**Background**

Builders of control cabinets join field wiring to cabinet wiring in rows of terminals on a mounting rail. Where rail space is short, they want three separate circuits in one slice. We need a three-level screw terminal block: each level joins one wire from the left to one from the right. It is a low-priced catalogue part, bought by the hundred, so cost matters greatly. Volume is 1,000,000 a year.

**Goals**

- Take copper wires from 0.14 to 4 mm², solid or stranded; each open entry passes the 2.8 x 2.4 mm gauge A3 of IEC 60947-1.
- Hold a 4 mm² wire against a 60 N pull.
- Carry 24 A on every level at once, with a terminal temperature rise of at most 45 K.
- Insulate for 500 V and a 6 kV surge, pollution degree 3: at least 5.5 mm through air and 6.3 mm over surfaces, between levels and to the rail.
- Keep fingers off live metal (IP20) in a closed row.
- Lose no screws in transit or when fully loosened.
- Clip on by hand; come off singly with the fitter's screwdriver.

**Constraints**

- Rail: EN 60715, 35 mm wide, 7.5 or 15 mm deep, lips 1 or 1.5 mm thick.
- Slices stand side by side at 5.2 mm pitch, set by our plug-in bridges. Each level needs a 2.4 x 1.3 mm opening in its live metal for a bridge pin, reached from the front.
- At most 100 mm long and 80 mm high above the rail.
- The only tool is a 0.6 x 3.5 mm flat blade. Fitters lean on it with up to 100 N.
- Each wire entry carries a snap-in marker. A separate end cover closes the row.
- Plastic must be self-extinguishing, class V0.
- The maker is a connector works. Its assembly line fills a block from one side only and has no welding, riveting or gluing.

---

**What 5.2 mm has to hold**

The pitch is the hardest limit. Across it must fit a 2.8 mm wire gauge, the metal that squeezes the wire, and an insulating wall to the next slice. One wall per slice is enough: I leave the other face open, to be shut by the neighbour's back or the end cover. The metal can then be loaded from that side.

The loads are:

- **Tightening:** an M3 screw at 0.5 to 0.6 N·m gives F = T/(0.2d) = 830 to 1,000 N.
- **Leaning on the screwdriver:** 100 N down on the live metal.
- **Wire pull:** 60 N.
- **Current:** 24 A on three levels at once.

**Squeezing a wire without squeezing plastic**

| Clamp | At the brief's limits | Verdict |
|---|---|---|
| Wire beside the screw, under a plate | 3.0 screw + 2.8 gauge = 5.8 mm | Wider than the slice |
| Screw tip straight on the wire, in a tapped sleeve | Fits, but the tip turns on the strands and can cut them | Rejected |
| Cage that rises round a fixed bar | 4.37 cage + 0.65 wall = 5.02 mm | Chosen, 0.18 mm to spare |

The screw bears on top of a copper bar and cannot advance, so its thread draws the cage up and the cage floor presses the wire against the bar's underside. The force closes through screw, cage, wire and bar. No plastic lies in that loop, so creep cannot slacken it.

The cage is 2.85 mm wide inside and opens 3.0 mm between its floor ribs and the bar, which passes the gauge. At 0.5 mm a turn it shuts in six turns, down to the bar itself, so 0.14 mm² is held too. A 2 mm wide tail on the cage blocks the 2.85 mm entry below the floor as it rises, so only the finest wires could slip underneath.

Thicker strip would give more thread, but 2.85 + 2t + 0.65 must stay under 5.2, so t cannot reach 0.85 mm. I use 0.76 mm and fold the roof double: two leaves give 1.52 mm of thread, three pitches. The lower leaf ends in a tenon through the opposite wall, so both leaves close all round the screw, and the screw ties the walls together without a weld.

**A screw that cannot leave**

The 4.3 mm head sits under a tool hole that narrows to 3.65 mm, enough for the 3.5 mm blade. When loosened, the screw rises 1.3 mm to this shoulder and then drives the cage down. With the cage on its post the threads have parted by 0.2 mm, so further turning cannot jack the head into the plastic. The plain point stays 1 mm inside the roof, ready to start again.

**Stepping three levels inside 100 mm**

Stacked straight up, the upper levels would cover the lower screws. They must step back, and the question is how far.

| Step back at each end | Length | Result |
|---|---|---|
| 12 mm both | 79 mm | The next tower would stand over the lower bridge shafts |
| 17.4 mm both | 101 mm | Over the limit |
| 17.4 mm at one end, 12 mm at the other | 90 mm | Chosen |

The 17.4 mm end has room for a bridge shaft behind each lower tower. At the 12 mm end, the tool hole clears the face above by 1.1 mm. The top level's shaft lies between its two towers.

Levels are 21 mm apart. A wire mouth then begins 0.1 mm above the top of the tower below, so a smaller step would sink the mouth's lower edge behind that tower. The height comes to 70 mm above the rail seat.

**Bars**

The bars are 1.52 x 4.3 mm, with 2.7 mm tongues that pass through the cages. At the grooved tongue, 24 A/(2.7 x 1.37 mm²) = 6.5 A/mm². A 100 N push acts 2.85 mm from the bar's support: 100 x 2.85/(2.7 x 1.52²/6) = 274 MPa, against 450 MPa yield. The bridge opening leaves a 1.5 mm web on each side. The bottom bar also has a hump 5.4 mm high.

**Gripping a rail that varies**

A separate spring foot would add a piece and a loading step, so the latch is moulded with the housing. A fixed hook goes under one lip, the block swings down, and a nose on thin leaves snaps under the other.

The recess is 35.3 mm wide and would rattle on a 35 mm rail. Each nose therefore has a 25 degree wedge under the lip. The wedges stand 34.55 mm apart at a 1 mm lip, so the latch stays sprung by 0.45 mm and pulls the block on to its seat. The foot reaches 7 mm behind the seat, clear of a panel at 7.5 mm. A slanted pocket at the latch's outer end takes the screwdriver.

**Sixteen pieces, made by the million**

| Piece | Material | Process | What it asks of the shape |
|---|---|---|---|
| Housing, 1 | PA6 V0, moisture-conditioned | Injection moulding, parted on the open face, four slides | 0.5 degree draft, coring from both faces, pin gate in a dished boss |
| Bars, 3 | CuCr1Zr strip, tinned | Stamping; the bottom bar is also bent | Webs about one thickness wide, rounded corners, inside bends of 1.5 mm |
| Cages, 6 | DC01 strip, case-hardened, zinc-plated | Stamping and folding, then tapping | Inside bends of half a thickness, play round the tenon |
| Screws, 6 | 23MnB4, hardened, zinc-plated | Cold heading and thread rolling | Thread ends short of the head |

The slides form the tool holes and bridge shafts from above, the wire funnels at each end, and the slit in the rail noses from below. No finished parts are bought in. Bridges, markers and end covers are sold separately.

**Loading from the open side**

1. Slide a cage over each end of a bar.
2. Run a screw into each cage.
3. Press the set sideways into the housing. Small ribs, 0.2 mm tighter than the bar in all, crush and grip it.
4. Repeat for the other two levels, then open all the clamps and test.

**Check against the brief**

| Target | Verdict |
|---|---|
| 5.2 mm pitch; 100 mm long; 80 mm high | Met: 5.2, 90 and 70 mm |
| Gauge A3; 0.14 to 4 mm² | Met on the drawing only: 2.85 x 2.45 mm in the throat, the tightest place, with only 0.05 mm to spare, which moulding tolerance can use up, so the throat's limits must be worked out before release; the cage closes to the bar, but whether the finest wires always enter above its floor is to be tested, and the tail widened if they don't |
| 60 N wire pull | Met at the clamp by sum: 2 x 0.2 x 830 = 330 N; stranded wire to be tested |
| 100 N on the screwdriver | Met in the bar: 274 of 450 MPa; the plastic under it to be tested |
| 24 A, 45 K | To be tested; the longest bar loses only about 0.15 W, and contacts add to that |
| 5.5 mm air, 6.3 mm surface | Met between levels: nearest metal is 7.7 mm apart, and no surface path is shorter. Met to the rail: 11.5 mm |
| 6 kV surge | To be tested, above all through the wall between slices: 0.65 mm behind the cages, and 0.5 mm where the type panel's sunk rim crosses the top two |
| IP20 | Met in a closed row: the widest opening is 4.8 mm across, against a 12 mm test finger |
| Captive screws | Met upward: 4.3 mm head under a 3.65 mm hole; the ribs' grip on the metal sets in transit is to be tested |
| Rail fit, clipping on, single removal | To be tested on both lip thicknesses; how much of the latch's spring is left after creep must be worked out |
| Bridge openings | Met: 2.4 x 1.3 mm in each bar |
| Markers | Slanted, undercut groove at each entry; snap fit to be tested |
| End cover | Six sockets take its pegs; the cover itself isn't drawn yet |
| V0 | Not shown: a grade must be chosen that is rated V-0 at 0.4 mm, the thinnest wall |
| One-sided loading, no joining | Met |
| Low cost | Not costed; pieces and tools must be priced before release |

**Weak spots still open**

- The latch leaves are strained by an estimated 5% when snapped on or levered, and near 7% if the blade levers at the pocket's lip. That is why the housing must be conditioned, and nothing stops a fitter from levering too far. A stop behind the latch isn't in the model yet and must be added.
- A hard wire pull on a lone block can set the latch. Its hold with 60 N at the top level must be calculated, and the leaves stiffened if it falls short. A lone block also slides along the rail easily, so rows need end clamps.
- An oiled screw could reach about 1,700 N at 0.6 N·m, near the load where I expect the cage to give way. The screw needs a finish of controlled friction, or the cage more strength, and first samples need a torque test.
- The wall beside each tool hole is only 0.4 mm thick on the open side. The moulder must confirm that it fills before the tool is cut.
- Long ferrules, with a 10 mm tube, fill the cage completely, so the catalogue must state the longest tube allowed.

design.py (build123d, millimetres) builds the pieces and their assembly, and ends with product, the parts list, where each made piece names the folder of its shop programs. Its other words: bodies: what moves as one, the first standing still; joins: how the copies of a body hold; joints: a tree, each at 0 in the pose drawn; holds_by: the pair that keeps a setting, or hand, or load; stops: copies that meet at the end of a range; couples: gears, screws, belts and cables; order: each copy with the way it comes from, and how far; show: about six seconds of the product at work; stands: false if it is held, hung or bolted down; mounted: what a wall, door or bench holds; limbs: a latch, tab or flap that bends as part of its piece; yearly: how many are made in a year; spec: the ratings, loads, sizes and flows of such a product; tools: tool points with their payload.

FILE: design.py
"""Three-level screw terminal block for 35 mm rail: 500 V, 24 A, wires to 4 mm2."""
from math import radians, tan

from build123d import *


# Block: x along it, y from the closed face to the open face, z up
LENGTH, WIDTH = 90, 5.2
STEP = 21  # from level to level; the heights of a clamp are those of the bottom level
SCREW_X = 36
SET_BACK = {-1: 17.4, 1: 12}  # of each level, at the hook end and at the latch end
AXIS_Y = 2.9  # plane of screws, cages and bars
END = LENGTH / 2 - SCREW_X  # from a screw to its end face
DRAFT, CORNER = 0.5, 0.3
SHALLOW, HALF, DEEP = 1.3, 2.1, 4.3  # depths of coring

# Current bars, hard strip of 450 MPa yield
BAR_T, BAR_W, BAR_Z, BAR_BEND = 1.52, 4.3, 18.5, 1.5
BAR_TOP = BAR_Z + BAR_T
TONGUE_W, TONGUE_OUT, TONGUE_IN = 2.7, 3.7, 3.1  # its tip and its root, from the screw
BRIDGE, WINDOW = 6.4, (2.4, 1.3)  # bridge point behind the screw at the hook end
HUMP_X, HUMP_H, HUMP_ANGLE = (-17.9, 2.1), 5.4, 60
TOOTH_PITCH, TOOTH_H, BAR_GROOVES = 0.8, 0.15, 6  # ribs of the cage's floor meet the lands between a tongue's grooves

# Cage, folded from strip
# Under load its floor springs and follows the wire, and the two leaves of its roof cant and lock the screw
CAGE_T, CAGE_BEND, CAGE_L, CAGE_IN = 0.76, 0.38, 5.4, 2.85
CAGE_W, FOLD = CAGE_IN + 2 * CAGE_T, CAGE_BEND + CAGE_T
TRAVEL = 3  # open, the clamp passes gauge A3 of IEC 60947-1, 2.8 x 2.4
OVERRUN = 0.7  # from there it can sink on to its post
CAGE_Z = BAR_Z - TRAVEL - TOOTH_H  # top of its floor, clamp open
LOWEST_Z = CAGE_Z - OVERRUN
CAGE_H = BAR_TOP - CAGE_Z + 1  # inside; with any wire clamped, the screw's point is under the roof
LAP_GAP, LAP_SHORT = 0.45, 0.15  # between the leaves; from the lower leaf's shoulders to the far wall
ROOF = 2 * CAGE_T + LAP_GAP
# The lower leaf ends in a tenon, which passes through the far wall under its bend
TENON_W, MORTISE_W, MORTISE_H = 2.5, 2.9, 1
TAP_DEPTH = 5.6  # past the screw's thread with the clamp shut
FLOOR_END, FLOOR_RIBS, RIBS_AT = CAGE_L / 2 - FOLD, 4, -TOOTH_PITCH / 2
TAIL_W = 2  # the tail shuts the funnel as the cage rises

# Screw, ISO 261 M3 with a dog point, slot for an ISO 2380 blade 0.6 x 3.5
THREAD, PITCH, SHANK = 3, 0.5, 6.7
DOG_D, DOG_H, POINT_H = 2.3, 0.9, 1.2  # the thread begins at POINT_H
HEAD_D, HEAD_H, HEAD_R, SLOT_W, SLOT_H = 4.3, 1.8, 0.2, 0.9, 0.9

# Room for the metal
PLAY, HEAD_PLAY, END_PLAY, BACK_WALL, LEAD_IN = 0.15, 0.1, 0.3, 0.65, 0.2
POCKET_Z = (LOWEST_Z - TRAVEL - END_PLAY, CAGE_Z + CAGE_H + ROOF + TRAVEL + END_PLAY)
POST_W = 1.6  # stops the open cage
# With the cage on its post and the head at its shoulder the threads have parted: the screw turns free, its point in the roof
FREE_RUN = 0.2
SHOULDER_Z = LOWEST_Z + CAGE_H + ROOF + FREE_RUN - POINT_H + SHANK + HEAD_H
CHANNEL_PLAY, HUMP_PLAY = 0.08, 0.2  # a bar lies on its channel's lower wall once the ribs are crushed
CRUSH, RIB_R, RIB_AT, RIB_LEAD = 0.1, 0.4, -3.6, 0.6  # the bar crushes two facing ribs, 0.2 in all

# Towers; outlines are (outward from the screw, z, radius if not CORNER)
TOP_Z, GAP_Z, CORED_Z = 35, 28.8, (27.4, 33.9)
TOWER_BACK, TOWER_WALL, SHORT_CORING = {-1: 4.9, 1: 5.2}, 0.7, 3.9
TOOL_D, TUBE_D = 3.75, 5.75  # the tube keeps a wall of 0.6 round the screw's head
SHAFT = (3.5, 2.4, 0.6)  # for a bridge's pin
TOWER = [(END, 25.2, 1), (7.3, 26.1, 1), (6.1, 25.9), (5.35, 25.3, 0.2), (3.2, 30.9, 0.2), (4.2, 31.3),
         (4.7, 31.2), (5.9, 32.3, 1), (5.3, 34.7, 0.8), (2.3, TOP_Z, 5)]
TOWER_CORING, GROOVE_SLANT = [(1.8, 31.7), (4.7, 32.8), (4.4, CORED_Z[1], 0.5)], 20
SOCKET_AT, SOCKET_D, SOCKET_MOUTH = (5.1, 23.05), 2, 2.8
CORNER_HOLE = [(6.1, 24.7), (7.2, 23.5), (7.95, 24.4), (7.3, 25.05)]
MOUTH_Z, LATCH_MOUTH_Z = (14.1, 24.2), 13.5  # the mouth over the latch begins lower
MOUTH_W = 3.95  # rims thick enough to fill
SHROUD_AT, SHROUD_Z = 6, (14.9, 20.4)  # the funnel keeps its width this far, for the insulation of 4 mm2 wire
THROAT_AT, LEDGE = 4.6, 0.6  # ledges in the throat's upper corners carry the tongue's tip
NOTCH_AT, NOTCH_R = (8.8, 17.6), 2.2
# A scoop (u, radius) faces the notch; together they take the 4.7 collar of a DIN 46228-4 ferrule for 2.5 mm2
SCOOP_Y, SCOOP = 2.4, [(END, 2), (7, 1.98), (SHROUD_AT, 1.7)]

# Foot for EN 60715 rail TH 35 with lips of 1 to 1.5; outlines are (x, z, radius if not CORNER)
RAIL_W, LIP = 35, 1
SEAT_Z, RECESS, LATCH_REACH = 7, 35.3, 1.05
RAIL_X, LIP_Z, LAND_Z = RECESS / 2, SEAT_Z - LIP, SEAT_Z - 1.55
# The lips' lower edges ride on a wedge in each nose and hold the latch sprung out by PRELOAD
PRELOAD, WEDGE_SLOPE = 0.45, tan(radians(25))
GRIP_X = (RAIL_W - PRELOAD) / 2
WEDGE_Z, WEDGE_X = LIP_Z + (RAIL_X - GRIP_X) / WEDGE_SLOPE, GRIP_X - (LIP_Z - LAND_Z) * WEDGE_SLOPE  # its top, its foot
SPLIT_X, SPLIT_W = (-16.6, 19.1), 1.1  # slit that forks the noses of hook and latch
HOOK = [(-LENGTH / 2, 13.1, 1), (-39.4, 10, 2), (-28.7, 10, 2), (-25, 7.8, 5), (-16.6, -0.5, 1.1), (-14.5, 3, 1),
        (-14.5, 4.1, 0.8), (-15.8, LAND_Z, 1.5), (-WEDGE_X, LAND_Z, 0.1), (-RAIL_X, WEDGE_Z, 0.2),
        (-RAIL_X, SEAT_Z, 0.1)]
LATCH = [(16.9, SEAT_Z, 0.5), (15.3, 11.1, 0.45), (16.25, 11.45, 0.45), (RAIL_X, 7.6, 2), (RAIL_X, WEDGE_Z, 1.8),
         (WEDGE_X, LAND_Z, 0.1), (RAIL_X - LATCH_REACH, LAND_Z, 0.15), (16.8, 2.6, 5), (18.3, 0, 1.8), (44.7, 0, 1.2),
         (44.7, 5.5), (43.9, 5.5), (42.9, 3.5), (41.75, 3.5, 0.7), (41.4, 12.8, 0.6), (LENGTH / 2, 12.8)]
LATCH_SLOT = [(16.8, 11.9, 0.45), (18.4, 7.6, 6), (18.6, 5.3, 0.8), (17.4, 4.1, 0.7), (17.8, 2.6, 2), (18.6, 1.25, 0.8),
              (20.4, 1.25, 0.4), (20.1, 7.4, 15), (18.6, 12.2, 0.45)]
LATCH_WINDOW = [(19.25, 12.4, 0.7), (20.8, 7.6, 15), (21.05, 3.1, 0.5), (25.4, 3.1, 0.15), (25.4, 1.1, 0.5), (35.3, 1.1),
                (35.8, 1.25), (41.2, 1.25, 0.5), (40.8, 12.1, 0.45), (39.8, 12.1, 0.45), (39.8, 10), (32, 10, 8)]
ROOT_HOLE_AT, ROOT_HOLE_D = (40.1, 13.3), 1.2
# The nose frees the rail after 1.1, its frame after 2; they hang on three leaves, taken as one far pivot
LATCH_PIVOT, LATCH_SWING = (30, WIDTH / 2, 70), 1.3
GATE_AT, BOSS_D, BOSS_RIB = (5.2, 12.6), 6.4, 1.2
DISH_D, DISH_H, PIP_D = 5.4, 0.5, 1.1
FOOT_Z = (7.9, 17.6)
FOOT_PANEL = [(-17.3, 8.5), (-16.3, FOOT_Z[0]), (15.2, FOOT_Z[0]), (14.1, 11.3, 1), (16.1, 12.2), (16.1, 15),
              (GATE_AT[0], 15), (GATE_AT[0], FOOT_Z[1]), (-12.6, FOOT_Z[1]), (-12.6, 15), (-17.3, 15)]
QUADRANT_AT, QUADRANT_R = (17.3, 13.1), 3.1


def box(x0, x1, z0, z1):
    return [(x0, z0), (x1, z0), (x1, z1), (x0, z1)]


# Coring from both faces down to a middle web
WEBBED = [
    [(-26.2, 31.8), (-22.2, 31.8), (-22.2, 34.3), (-26.2, 33.6)],
    [(28, 31.8), (31, 31.8), (31, 33.7), (28, 34.3)],
    [(-26.1, 23.2), (-17.6, 23.2), (-16, 26, 1.5), (-14.6, 26.5), (-14.6, 30.7), (-26.1, 30.7)],
    [(20.4, 21.1), (22, 21.1), (22, 23.2), (28.8, 23.2), (28.8, 21.1), (31, 21.1), (31, 30.7), (20.4, 30.7)],
    [(22.6, 12.7), (31.2, 11.1), (31.2, 17.6), (29, 17.6), (29, 15.5), (22.6, 15.5)],
    [(-42.7, 12.7, 0.15), (-39.6, 11.3), (-39.6, 14.1, 0.2), (-40.8, 13)],
    box(-26, -23.5, 12.7, 15.4),
    [(-26, 9.4), (-23.5, 8), (-23.5, 11.5), (-26, 11.5)],
    [(-22.6, 6.75, 0.4), (-19.8, 3.9), (-18.4, 5.8), (-18.4, 6.75)],
    [(-18.9, 3), (-16.9, 1.1, 0.4), (-15.5, 3, 0.6), (-16.4, 4.3, 1), (-17.7, 4.7, 0.6)],
]
UNDER, OVER = 17.9, 20.8  # slots keep a wall of 0.6 to a bar's channel
TYPE_PANEL, SEAM_W, SEAM_H = box(-6.8, 17.8, 46.6, 62.5), 0.3, 0.15  # only its rim is sunk
# Coring of the closed face, by depth
CLOSED_CORING = {
    0.7: [box(GATE_AT[0], 16.1, 14, FOOT_Z[1])],
    SHALLOW: [FOOT_PANEL, box(-22.4, -18.4, FOOT_Z[0], 15)],
    1.8: [box(s * 10, s * 13, 8.6, 10.2) for s in (-1, 1)],
    HALF: [box(-8.7, 1.5, OVER + STEP, 45.9)],
    2.4: [box(s * 10, s * 13, 9.1, 10.2) for s in (-1, 1)],
    DEEP: [box(-8.7, 1.5, OVER + STEP, 43.2), box(-8.7, -0.9, 37.5, UNDER + STEP),
           box(15.9, 19.4, OVER + STEP, 43.1), box(15.9, 19.4, 37.5, UNDER + STEP),
           box(23, 27.8, OVER, 22.1), box(23, 27.8, 16.6, UNDER), box(-18.8, -13.8, 16.2, FOOT_Z[1]),
           box(-12.6, -9, 16.2, FOOT_Z[1]), box(-1.6, 1.9, 16.2, FOOT_Z[1]),
           [(-26.1, 21.15), (-24.8, 21.15, 0.1), (-24.8, OVER, 0.2), (-19.2, OVER), (-18.4, 22.15, 0.5), (-26.1, 22.15)],
           [(-26.1, 16.2), (-19.9, 16.2), (-19.9, UNDER), (-24.6, UNDER), (-24.9, 17.5), (-26.1, 17.5)],
           [(-14.9, 18.7), (-8.8, 18.7), (-8.8, 20.6), (-13.9, 20.6)],
           [(-1.7, 18.6), (0.6, 18.6), (-1.7, 22.5, 0.2)]],
}
QUADRANT_POCKET = box(QUADRANT_AT[0], 21.5, QUADRANT_AT[1], FOOT_Z[1])
PRY_POCKET = [(42.1, 1), (43.1, 1), (43.9, 5.2), (42.7, 5.2)]  # leans as the blade that levers the latch does
PARTITION = BAR_Z + STEP - 0.8  # underside of the wall between the middle and bottom levels
# Ribbed hollows of the open face and the wells under the bridge points, by depth
OPEN_CORING = {
    HALF: [box(-22.4, -18.4, FOOT_Z[0], 15), box(-17.3, -6.2, FOOT_Z[0], 15), box(-5.2, 3, FOOT_Z[0], 15),
           box(4, 14, *FOOT_Z), box(-8, -2.6, 16, FOOT_Z[1]), box(-8.7, 1.5, 44.2, 52),
           [(15, 13), (19.6, 13), (18.9, 15), (16.4, 15.6), (16.4, FOOT_Z[1]), (15, FOOT_Z[1])]],
    DEEP: [box(-8.7, 1.5, 47, 52), box(-8.7, -4.9, 53, 55.2), box(15.7, 18.5, 53, 55.2), box(2.9, 7.9, 42, 61.5),
           box(-31.6, -27.4, 11, 19.5), box(-13.8, -10.2, 26.4, 40.5), box(-13.8, -10.2, 21.6, 24.8),
           box(-7.8, -2.7, 18.6, 24.8), PRY_POCKET,
           [(9, 40.5), (14.9, 40.5), (14.9, 44.1), (18.5, 44.1), (18.5, 52), (9, 52)],
           [(9, 19.5), (19.4, 19.5), (19.4, 36.5), (14.9, 36.5), (14.9, PARTITION), (9, PARTITION)],
           [(-9.2, 24.8), (-1, 24.8), (HUMP_X[1], 19.5), (7.9, 19.5), (7.9, PARTITION), (0.1, PARTITION), (0.1, 36.5),
            (-9.2, 36.5)]],
}

CLAMPS = [(level, side) for level in range(3) for side in (-1, 1)]
OPEN_FACE, MID_PLANE = Plane.XZ.offset(-WIDTH), Plane.XZ.offset(-WIDTH / 2)


def screw_x(level, side):
    return side * (SCREW_X - level * SET_BACK[side])


def bridge_x(level):
    return screw_x(level, -1) + BRIDGE


def beside_bridge(level, side):
    return side < 0 or level == 2


def at_clamp(points, level, side):
    """Points of one clamp as (x, z) of the block."""
    return [(screw_x(level, side) + side * u, z + level * STEP, *r) for u, z, *r in points]


def on_axis(level, side, z):
    """A place on a clamp's screw axis, with x pointing out of the funnel."""
    return Location((screw_x(level, side), AXIS_Y, z + level * STEP), (0, 0, 90 - 90 * side))


def rounded(points):
    """A polygon with rounded corners."""
    radii = {(x, z, 0): r[0] if r else CORNER for x, z, *r in points}
    with BuildSketch() as sketch:
        with BuildLine():
            FilletPolyline(*radii, radius=list(radii.values()), close=True)
        make_face()
    return sketch.face()


def disc(at, d):
    return Pos(at) * Face(Wire.make_circle(d / 2))


def from_open(faces, depth, draft=DRAFT):
    """Drafted prisms that reach from the open face into the block."""
    prisms = [Solid.extrude(face, (0, 0, depth)) for face in faces]
    return [OPEN_FACE * p.draft(p.faces().sort_by(Axis.Z)[1:-1], Plane.XY, draft) for p in prisms]


def from_closed(faces, depth):
    return [prism.mirror(MID_PLANE) for prism in from_open(faces, depth)]


def strip(points, thickness, radius=BAR_BEND + BAR_T / 2):
    """Section of a strip along its middle line."""
    with BuildSketch() as section:
        with BuildLine():
            FilletPolyline(*points, radius=radius) if len(points) > 2 else Line(*points)
        trace(line_width=thickness)
    return section.face()


def bar_line(level, longer=0):
    """Corners (x, z) of a bar's middle line."""
    z, run = BAR_Z + BAR_T / 2, HUMP_H / tan(radians(HUMP_ANGLE))
    left, right = (at_clamp([(TONGUE_OUT + longer, z)], level, side) for side in (-1, 1))
    hump = [(HUMP_X[0], z), (HUMP_X[0] + run, z + HUMP_H), (HUMP_X[1] - run, z + HUMP_H), (HUMP_X[1], z)]
    return left + (hump if level == 0 else []) + right


def bar_side(level, play=0, longer=0):
    """A bar as seen from the side."""
    return strip(bar_line(level, longer), BAR_T + 2 * play)


def housing_outline():
    def flank(side):
        points, back = [], -TOWER_BACK[side]
        for level in range(3):
            points += at_clamp(TOWER, level, side)
            gap = beside_bridge(level, side)
            if gap:
                points += at_clamp([(back + 0.8, TOP_Z, 0.5), (back, 32.8, 2), (back, GAP_Z, 0.15)], level, side)
            if level < 2:
                points += at_clamp([(END - SET_BACK[side], GAP_Z if gap else TOP_Z, 0.05)], level, side)
        return points
    return HOOK + LATCH + flank(1) + flank(-1)[::-1]


def tower_coring(level, side, low):
    back = -SHORT_CORING if (level, side) == (0, 1) else TOWER_WALL - TOWER_BACK[side]
    (u, z), high = TOWER_CORING[0], CORED_Z[1]
    corner = [(back + 0.55, high), (back, 32.6, 1.5)] if beside_bridge(level, side) else [(back, high)]
    return at_clamp(TOWER_CORING + corner + [(back, low), (u + (z - low) * tan(radians(GROOVE_SLANT)), low)], level, side)


def cage_pocket(level, side):
    """Guides the cage, with a post under its floor"""
    u, post, top = CAGE_L / 2 + PLAY, POST_W / 2, LOWEST_Z - CAGE_T - CAGE_W * tan(radians(DRAFT))
    low, high = POCKET_Z
    return at_clamp([(u, low), (u, high), (-u, high), (-u, low), (-post, low), (-post, top, 0.1), (post, top, 0.1),
                     (post, low)], level, side)


def head_chamber(level, side):
    """Lets the screw's head in from the open side, under the narrower tool hole"""
    r = HEAD_D / 2 + HEAD_PLAY
    mouth, reach = r + 0.05, WIDTH - AXIS_Y
    with BuildPart() as chamber:
        with BuildSketch(Pos(screw_x(level, side), AXIS_Y, SHOULDER_Z + level * STEP)):
            with BuildLine():
                CenterArc((0, 0), r, 180, 180)
                Polyline((r, 0), (mouth, reach), (-mouth, reach), (-r, 0))
            make_face()
        extrude(amount=POCKET_Z[1] - SHOULDER_Z - 0.2)
    return chamber.part


def metal_room():
    """Six cage pockets with a lead-in, joined in pairs by the channels of the bars"""
    u = CAGE_L / 2 + PLAY + LEAD_IN
    mouths = [rounded(at_clamp(box(-u, u, LOWEST_Z - CAGE_T - LEAD_IN, POCKET_Z[1] - TRAVEL), *c)) for c in CLAMPS]
    channels = [Pos(0, CHANNEL_PLAY) * bar_side(level, CHANNEL_PLAY, END_PLAY) for level in range(3)]
    channels.append(strip(bar_line(0)[1:-1], BAR_T + 2 * HUMP_PLAY))
    return (from_open([rounded(cage_pocket(*c)) for c in CLAMPS], WIDTH - BACK_WALL) + from_open(mouths, 2 * LEAD_IN, 30)
            + from_open(channels, WIDTH - AXIS_Y + BAR_W / 2) + [head_chamber(*c) for c in CLAMPS])


def crush_ribs():
    """A pair grips the bar behind each cage, and one at each tip centres it; all have a lead-in"""
    places = [(RIB_AT, BAR_TOP - CRUSH + RIB_R), (RIB_AT, BAR_Z + CRUSH - RIB_R), (TONGUE_OUT + RIB_R, BAR_Z + BAR_T / 2)]
    with BuildPart() as rib:
        Cylinder(RIB_R, BAR_W, rotation=(90, 0, 0))
        chamfer(rib.edges().sort_by(Axis.Y)[-1], RIB_LEAD, 2 * CRUSH, reference=rib.faces().filter_by(GeomType.CYLINDER)[0])
    return [Pos(x, AXIS_Y, z) * rib.part for c in CLAMPS for x, z in at_clamp(places, *c)]


def mouth_z(level, side):
    return (LATCH_MOUTH_Z, MOUTH_Z[1]) if (level, side) == (0, 1) else MOUTH_Z


def funnel(level, side):
    """Wire entry, from its mouth through a shroud and a throat to the cage."""
    def place(u, y, z):
        return screw_x(level, side) + side * u, y, z + level * STEP

    def section(u, y, w, z0, z1, ledge=0.1):
        half = [(w / 2, z0), (w / 2, z1 - ledge), (w / 2 - ledge, z1)]
        return Wire.make_polygon([place(u, y + v, z) for v, z in half + [(-v, z) for v, z in half[::-1]]])

    sections = [section(END, WIDTH / 2, MOUTH_W, *mouth_z(level, side)),
                section(SHROUD_AT, WIDTH / 2, MOUTH_W - 0.06, *SHROUD_Z),
                section(THROAT_AT, AXIS_Y, CAGE_IN + 0.1, BAR_Z - TRAVEL - 0.05, BAR_Z + 0.1, LEDGE),
                section(CAGE_L / 2, AXIS_Y, CAGE_IN, BAR_Z - TRAVEL, BAR_Z + 0.05, LEDGE)]
    scoop = [Wire.make_circle(r, Plane(place(u, SCOOP_Y, NOTCH_AT[1]), (0, 1, 0), (1, 0, 0))) for u, r in SCOOP]
    return Solid.make_loft(sections, ruled=True) + Solid.make_loft(scoop, ruled=True)


def shafts():
    """Six tool holes, narrower than the screw heads, and three bridge shafts down to the bars."""
    with BuildPart() as pins:
        for level, side in CLAMPS:
            with BuildSketch(Pos(screw_x(level, side), AXIS_Y, TOP_Z + level * STEP)):
                Circle(TOOL_D / 2)
            extrude(amount=SHOULDER_Z - TOP_Z - 0.3, taper=DRAFT)
        for level in range(3):
            with BuildSketch(Pos(bridge_x(level), AXIS_Y, TOP_Z + level * STEP)):
                RectangleRounded(*SHAFT)
            extrude(amount=BAR_TOP - TOP_Z, taper=DRAFT)
    return pins.part


def nose_slit():
    return Pos(SPLIT_X[0], (WIDTH - SPLIT_W) / 2, -1) * Solid.make_box(SPLIT_X[1] - SPLIT_X[0], SPLIT_W, LAND_Z + 1.2)


def shaft_walls(level, side):
    """The tube round a tool hole, and the thickening of the wall beside a bridge shaft."""
    with BuildPart() as walls:
        with BuildSketch(Pos(screw_x(level, side), 0, CORED_Z[0] - 0.2 + level * STEP)):
            add(disc((0, AXIS_Y), TUBE_D))
            Rectangle(2 * TUBE_D, 2 * WIDTH, mode=Mode.INTERSECT)
            if beside_bridge(level, side):
                with Locations((side * (TOWER_WALL - TOWER_BACK[side]), AXIS_Y)):
                    Rectangle(0.6, SHAFT[1] + 0.4)
        extrude(amount=CORED_Z[1] - CORED_Z[0] + 0.3)
    return walls.part


def make_housing():
    with BuildPart() as housing:
        add(from_open([rounded(housing_outline())], WIDTH))

        # Latch arms, corner holes and the sockets for a cover's pegs
        through = [rounded(p) for p in [LATCH_SLOT, LATCH_WINDOW] + [at_clamp(CORNER_HOLE, *c) for c in CLAMPS]]
        sockets = [at_clamp([SOCKET_AT], *c)[0] for c in CLAMPS]
        through += [disc(at, SOCKET_D) for at in sockets] + [disc(ROOT_HOLE_AT, ROOT_HOLE_D)]
        add(from_closed(through, WIDTH), mode=Mode.SUBTRACT)
        with Locations(*[(x, 0.2, z) for x, z in sockets]):
            Cone(SOCKET_D / 2 - 0.1, SOCKET_MOUTH / 2 + 0.1, 0.6, rotation=(90, 0, 0), mode=Mode.SUBTRACT)

        # Coring
        for prisms, coring, low in ((from_closed, CLOSED_CORING, CORED_Z[0]), (from_open, OPEN_CORING, SHOULDER_Z + 0.8)):
            add(prisms(map(rounded, WEBBED + [tower_coring(*c, low) for c in CLAMPS]), HALF), mode=Mode.SUBTRACT)
            for depth, outlines in coring.items():
                add(prisms(map(rounded, outlines), depth), mode=Mode.SUBTRACT)
        panel, square = rounded(TYPE_PANEL), rounded(QUADRANT_POCKET)
        add(from_closed((panel - Face(panel.outer_wire().offset_2d(-SEAM_W))).faces(), SEAM_H), mode=Mode.SUBTRACT)
        add(from_closed([square], SHALLOW), mode=Mode.SUBTRACT)
        add(from_closed((square - disc(QUADRANT_AT, 2 * QUADRANT_R)).faces(), DEEP), mode=Mode.SUBTRACT)

        # Walls of the tool holes and bridge shafts, standing in the cored towers
        add([shaft_walls(*c) for c in CLAMPS])

        # Gate boss on its rib, dished round the gate's pip
        with BuildSketch(Plane.XZ):
            with Locations(GATE_AT):
                Circle(BOSS_D / 2)
                Rectangle(BOSS_RIB, FOOT_Z[1] - FOOT_Z[0] + 1)
        extrude(amount=-SHALLOW)
        with BuildSketch(Pos(GATE_AT[0], 0, GATE_AT[1])):
            with BuildLine():
                rim = Polyline((DISH_D / 2, 0), (0, -1), (0, 0), (PIP_D / 2, 0), (PIP_D / 2 + 0.1, DISH_H))
                TangentArc(rim @ 1, rim @ 0, tangent=(1, 0.1))
            make_face()
        revolve(axis=Axis((GATE_AT[0], 0, GATE_AT[1]), (0, 1, 0)), mode=Mode.SUBTRACT)

        # Cage pockets, and bar channels with ribs that grip the bars
        add(metal_room(), mode=Mode.SUBTRACT)
        add(crush_ribs())

        # Wire funnels with their notches, tool holes, bridge shafts, slit in the noses
        add([funnel(*c) for c in CLAMPS], mode=Mode.SUBTRACT)
        add(from_open([disc(at_clamp([NOTCH_AT], *c)[0], 2 * NOTCH_R) for c in CLAMPS], SHALLOW), mode=Mode.SUBTRACT)
        add([shafts(), nose_slit()], mode=Mode.SUBTRACT)
    return housing.part


def serration(count, width):
    """V-shaped teeth across the wire, half above and half below z = 0."""
    with BuildPart() as teeth:
        with BuildSketch(Plane.XZ):
            with GridLocations(TOOTH_PITCH, 0, count, 1):
                RegularPolygon(TOOTH_H, 4)
        extrude(amount=width / 2, both=True)
    return teeth.part


def bar_plan(left, right):
    """Half the outline (x, y, radius) of a bar between two screws."""
    end = [(TONGUE_OUT, TONGUE_W / 2), (-TONGUE_IN, TONGUE_W / 2), (-TONGUE_IN, BAR_W / 2)]
    return [(left - u, y, CORNER) for u, y in end] + [(right + u, y, CORNER) for u, y in end[::-1]]


def make_bar(level):
    """A current bar, its origin on the underside."""
    half, grooves = bar_plan(screw_x(level, -1), screw_x(level, 1)), serration(BAR_GROOVES, BAR_W)
    with BuildPart() as bar:
        with BuildSketch(Plane.XZ):
            add(Pos(0, -BAR_Z - level * STEP) * bar_side(level))
        extrude(amount=BAR_W, both=True)
        with BuildSketch():
            add(rounded(half + [(x, -y, r) for x, y, r in half[::-1]]))
            with Locations((bridge_x(level), 0)):
                SlotOverall(*WINDOW, mode=Mode.SUBTRACT)
        extrude(amount=STEP / 2, both=True, mode=Mode.INTERSECT)
        with Locations(*[(screw_x(level, side), 0) for side in (-1, 1)]):
            add(grooves, mode=Mode.SUBTRACT)
    return bar.part


def make_bottom_bar():
    return make_bar(0)


def make_middle_bar():
    return make_bar(1)


def make_top_bar():
    return make_bar(2)


def make_cage():
    """A loop of strip, tapped through its lapped ends; its origin is on the floor."""
    x, y, radius = (CAGE_L - CAGE_T) / 2, (CAGE_IN + CAGE_T) / 2, CAGE_BEND + CAGE_T / 2
    floor, lower, upper = -CAGE_T / 2, CAGE_H + CAGE_T / 2, CAGE_H + ROOF - CAGE_T / 2
    shoulder = CAGE_IN / 2 - LAP_SHORT
    loop = [(shoulder, lower), (-y, lower), (-y, floor), (y, floor), (y, upper), (-CAGE_W / 2, upper)]
    ribs = Pos(RIBS_AT, 0) * serration(FLOOR_RIBS, TAIL_W)
    with BuildPart() as cage:
        with BuildSketch(Plane.YZ):
            add(strip(loop, CAGE_T, radius))
        extrude(amount=CAGE_L / 2, both=True)

        # Mortise and tenon: both leaves close round the screw, which ties the walls together
        with BuildSketch(Plane.XZ.offset(-CAGE_W / 2)):
            with Locations((0, upper - radius)):
                RectangleRounded(MORTISE_W, MORTISE_H, CORNER, align=(Align.CENTER, Align.MAX))
        extrude(amount=CAGE_T, mode=Mode.SUBTRACT)
        with BuildSketch(Plane.XY.offset(CAGE_H)) as tenon:
            Rectangle(CAGE_L, shoulder, align=(Align.CENTER, Align.MIN))
            Rectangle(TENON_W, CAGE_W / 2, align=(Align.CENTER, Align.MIN))
            fillet(tenon.vertices().filter_by_position(Axis.X, -MORTISE_W / 2, MORTISE_W / 2), CORNER)
        extrude(amount=CAGE_T)

        # The floor is cut back, and its tail bent down
        with Locations((FLOOR_END, 0)):
            Box(FOLD, CAGE_W, 2 * CAGE_T, align=(Align.MIN, Align.CENTER, Align.CENTER), mode=Mode.SUBTRACT)
        with BuildSketch(Plane.XZ):
            add(strip([(0, floor), (x, floor), (x, -TRAVEL)], CAGE_T, radius))
        extrude(amount=TAIL_W / 2, both=True)

        # Cross ribs, coined up from below
        add(ribs)
        add(Pos(0, 0, -CAGE_T) * ribs, mode=Mode.SUBTRACT)

        # The thread's crests run on down both walls
        with Locations((0, 0, CAGE_H + ROOF)):
            Hole(THREAD / 2, TAP_DEPTH)
    return cage.part


def make_screw():
    """Its origin is the tip, which bears on the bar."""
    with BuildPart() as screw:
        with BuildSketch(Plane.XZ):
            Polygon((0, 0), (DOG_D / 2, 0), (DOG_D / 2, DOG_H), (THREAD / 2, POINT_H), (THREAD / 2, SHANK),
                    (HEAD_D / 2, SHANK), (HEAD_D / 2, SHANK + HEAD_H), (0, SHANK + HEAD_H), align=None)
        revolve(axis=Axis.Z)
        fillet(screw.edges().filter_by(GeomType.CIRCLE).group_by(SortBy.RADIUS)[-1], HEAD_R)
        with Locations((0, 0, SHANK + HEAD_H)):
            Box(2 * HEAD_D, SLOT_W, 2 * SLOT_H, mode=Mode.SUBTRACT)
    return screw.part


if __name__ == "__main__":
    cage, screw = make_cage(), make_screw()
    assembly = Compound(children=[
        Location() * make_housing(),  # Housing-1
        Location((0, AXIS_Y, BAR_Z)) * make_bottom_bar(),  # Bottom bar-1
        Location((0, AXIS_Y, BAR_Z + STEP)) * make_middle_bar(),  # Middle bar-1
        Location((0, AXIS_Y, BAR_Z + 2 * STEP)) * make_top_bar(),  # Top bar-1
        *[on_axis(*c, CAGE_Z) * cage for c in CLAMPS],  # Cage
        *[on_axis(*c, BAR_TOP) * screw for c in CLAMPS],  # Screw
    ])

BARS = ["Bottom bar-1", "Middle bar-1", "Top bar-1"]
NUMBERED = list(enumerate(CLAMPS, 1))
TURN = 360 * TRAVEL / PITCH


def bar_set(level):
    """Two cages and their screws go on a bar, and the set is pressed in from the open side."""
    steps = [{"put": [BARS[level]]}]
    for n, (_, side) in NUMBERED[2 * level:2 * level + 2]:
        steps += [{"put": [f"Cage-{n}"], "from": [side, 0, 0], "travel": 10},
                  {"put": [f"Screw-{n}"], "from": [0, 0, 1], "travel": 10}]  # screwed in
    return [{"group": f"level {level + 1}", "steps": steps}, {"put": [f"@level {level + 1}"], "from": [0, 1, 0], "travel": 12}]


product = {
    "name": "Three-level DIN rail terminal block",
    "yearly": 1000000,
    "pieces": {
        "Housing": {"folder": "housing", "material": "PA6 V0", "finish": "#b4b6b5 plastic"},
        "Bottom bar": {"folder": "bottom_bar", "material": "copper CuCr1Zr", "finish": "tin"},
        "Middle bar": {"folder": "middle_bar", "material": "copper CuCr1Zr", "finish": "tin"},
        "Top bar": {"folder": "top_bar", "material": "copper CuCr1Zr", "finish": "tin"},
        "Cage": {"folder": "cage", "material": "steel DC01", "finish": "zinc steel",
                 "threads": [{"male": False, "d": THREAD, "pitch": PITCH, "from": [0, 0, CAGE_H], "to": [0, 0, CAGE_H + ROOF]}]},
        "Screw": {"folder": "screw", "material": "bolt steel 23MnB4", "finish": "zinc steel",
                  "threads": [{"male": True, "d": THREAD, "pitch": PITCH, "from": [0, 0, POINT_H], "to": [0, 0, SHANK - PITCH]}]},
    },
    "bodies": {"frame": ["Housing-1", *BARS],
               **{f"{piece.lower()} {n}": [f"{piece}-{n}"] for n, _ in NUMBERED for piece in ("Screw", "Cage")}},
    "joins": [[bar, "Housing-1", "press"] for bar in BARS],  # by crush ribs, which are drawn uncrushed
    # A loosened screw first rises 1.3 to its shoulder, and a wire stops its cage early
    "joints": [joint for n, c in NUMBERED for joint in (
        {"name": f"turn {n}", "type": "hinge", "on": "frame", "moves": f"screw {n}", "at": on_axis(*c, BAR_TOP).position,
         "axis": [0, 0, -1], "range": [-360 * OVERRUN / PITCH, TURN], "holds_by": [f"Screw-{n}", f"Cage-{n}"]},
        {"name": f"clamp {n}", "type": "slide", "on": "frame", "moves": f"cage {n}", "at": on_axis(*c, CAGE_Z).position,
         "axis": [0, 0, 1], "range": [-OVERRUN, TRAVEL]})],
    "couples": [{"follows": f"clamp {n}", "drive": f"turn {n}", "ratio": PITCH / 360, "between": [f"Cage-{n}", f"Screw-{n}"]}
                for n, _ in NUMBERED],
    "stops": [{"joint": f"clamp {n}", "at": at, "between": [f"Cage-{n}", other]}
              for n, (level, _) in NUMBERED for at, other in ((-OVERRUN, "Housing-1"), (TRAVEL, BARS[level]))],
    "limbs": [{"name": "latch", "of": "Housing-1", "box": [[0, -1, -1], [LENGTH / 2, WIDTH + 1, SEAT_Z - 0.1]],
               "at": LATCH_PIVOT, "axis": [0, -1, 0], "range": [0, LATCH_SWING]}],
    "order": [{"put": ["Housing-1"]}, *bar_set(0), *bar_set(1), *bar_set(2)],
    "show": [{"move": {"latch": LATCH_SWING}, "seconds": 0.6}, {"move": {"latch": 0}, "seconds": 0.3},
             *[{"move": {f"turn {n}": TURN, f"turn {n + 1}": TURN}, "seconds": 1.2} for n in (1, 3, 5)],
             {"move": {f"turn {n}": 0 for n, _ in NUMBERED}, "seconds": 1.5}],
    "stands": False,
    "mounted": ["Housing-1"],  # clipped on the rail
    "spec": {
        "size": [LENGTH, WIDTH, TOP_Z + 2 * STEP],
        "grams": 25,
        "mates": [["Housing-1", "DIN foot"]],
        # With the latch levered back, the block tilts about its fixed hook before it lifts off
        "swap": {"pull": [0, 0, 1], "grip": "Housing-1", "release": "latch", "live": False, "tools": True},
        "volts": 500, "amps": 24, "hz": 50, "ka": 0.3, "bil_kv": 6,
        "watts_lost": 2.3,  # at most, with all three levels loaded
        "ip": 20,  # only with the open side shut by the next block or an end cover
        # The hand turns a screwdriver, with 0.5 to 0.6 Nm
        "work": [{"drive": "turn 1", "by": "hand", "out": "clamp 1", "travel": TRAVEL, "newtons": 800}],
    },
}
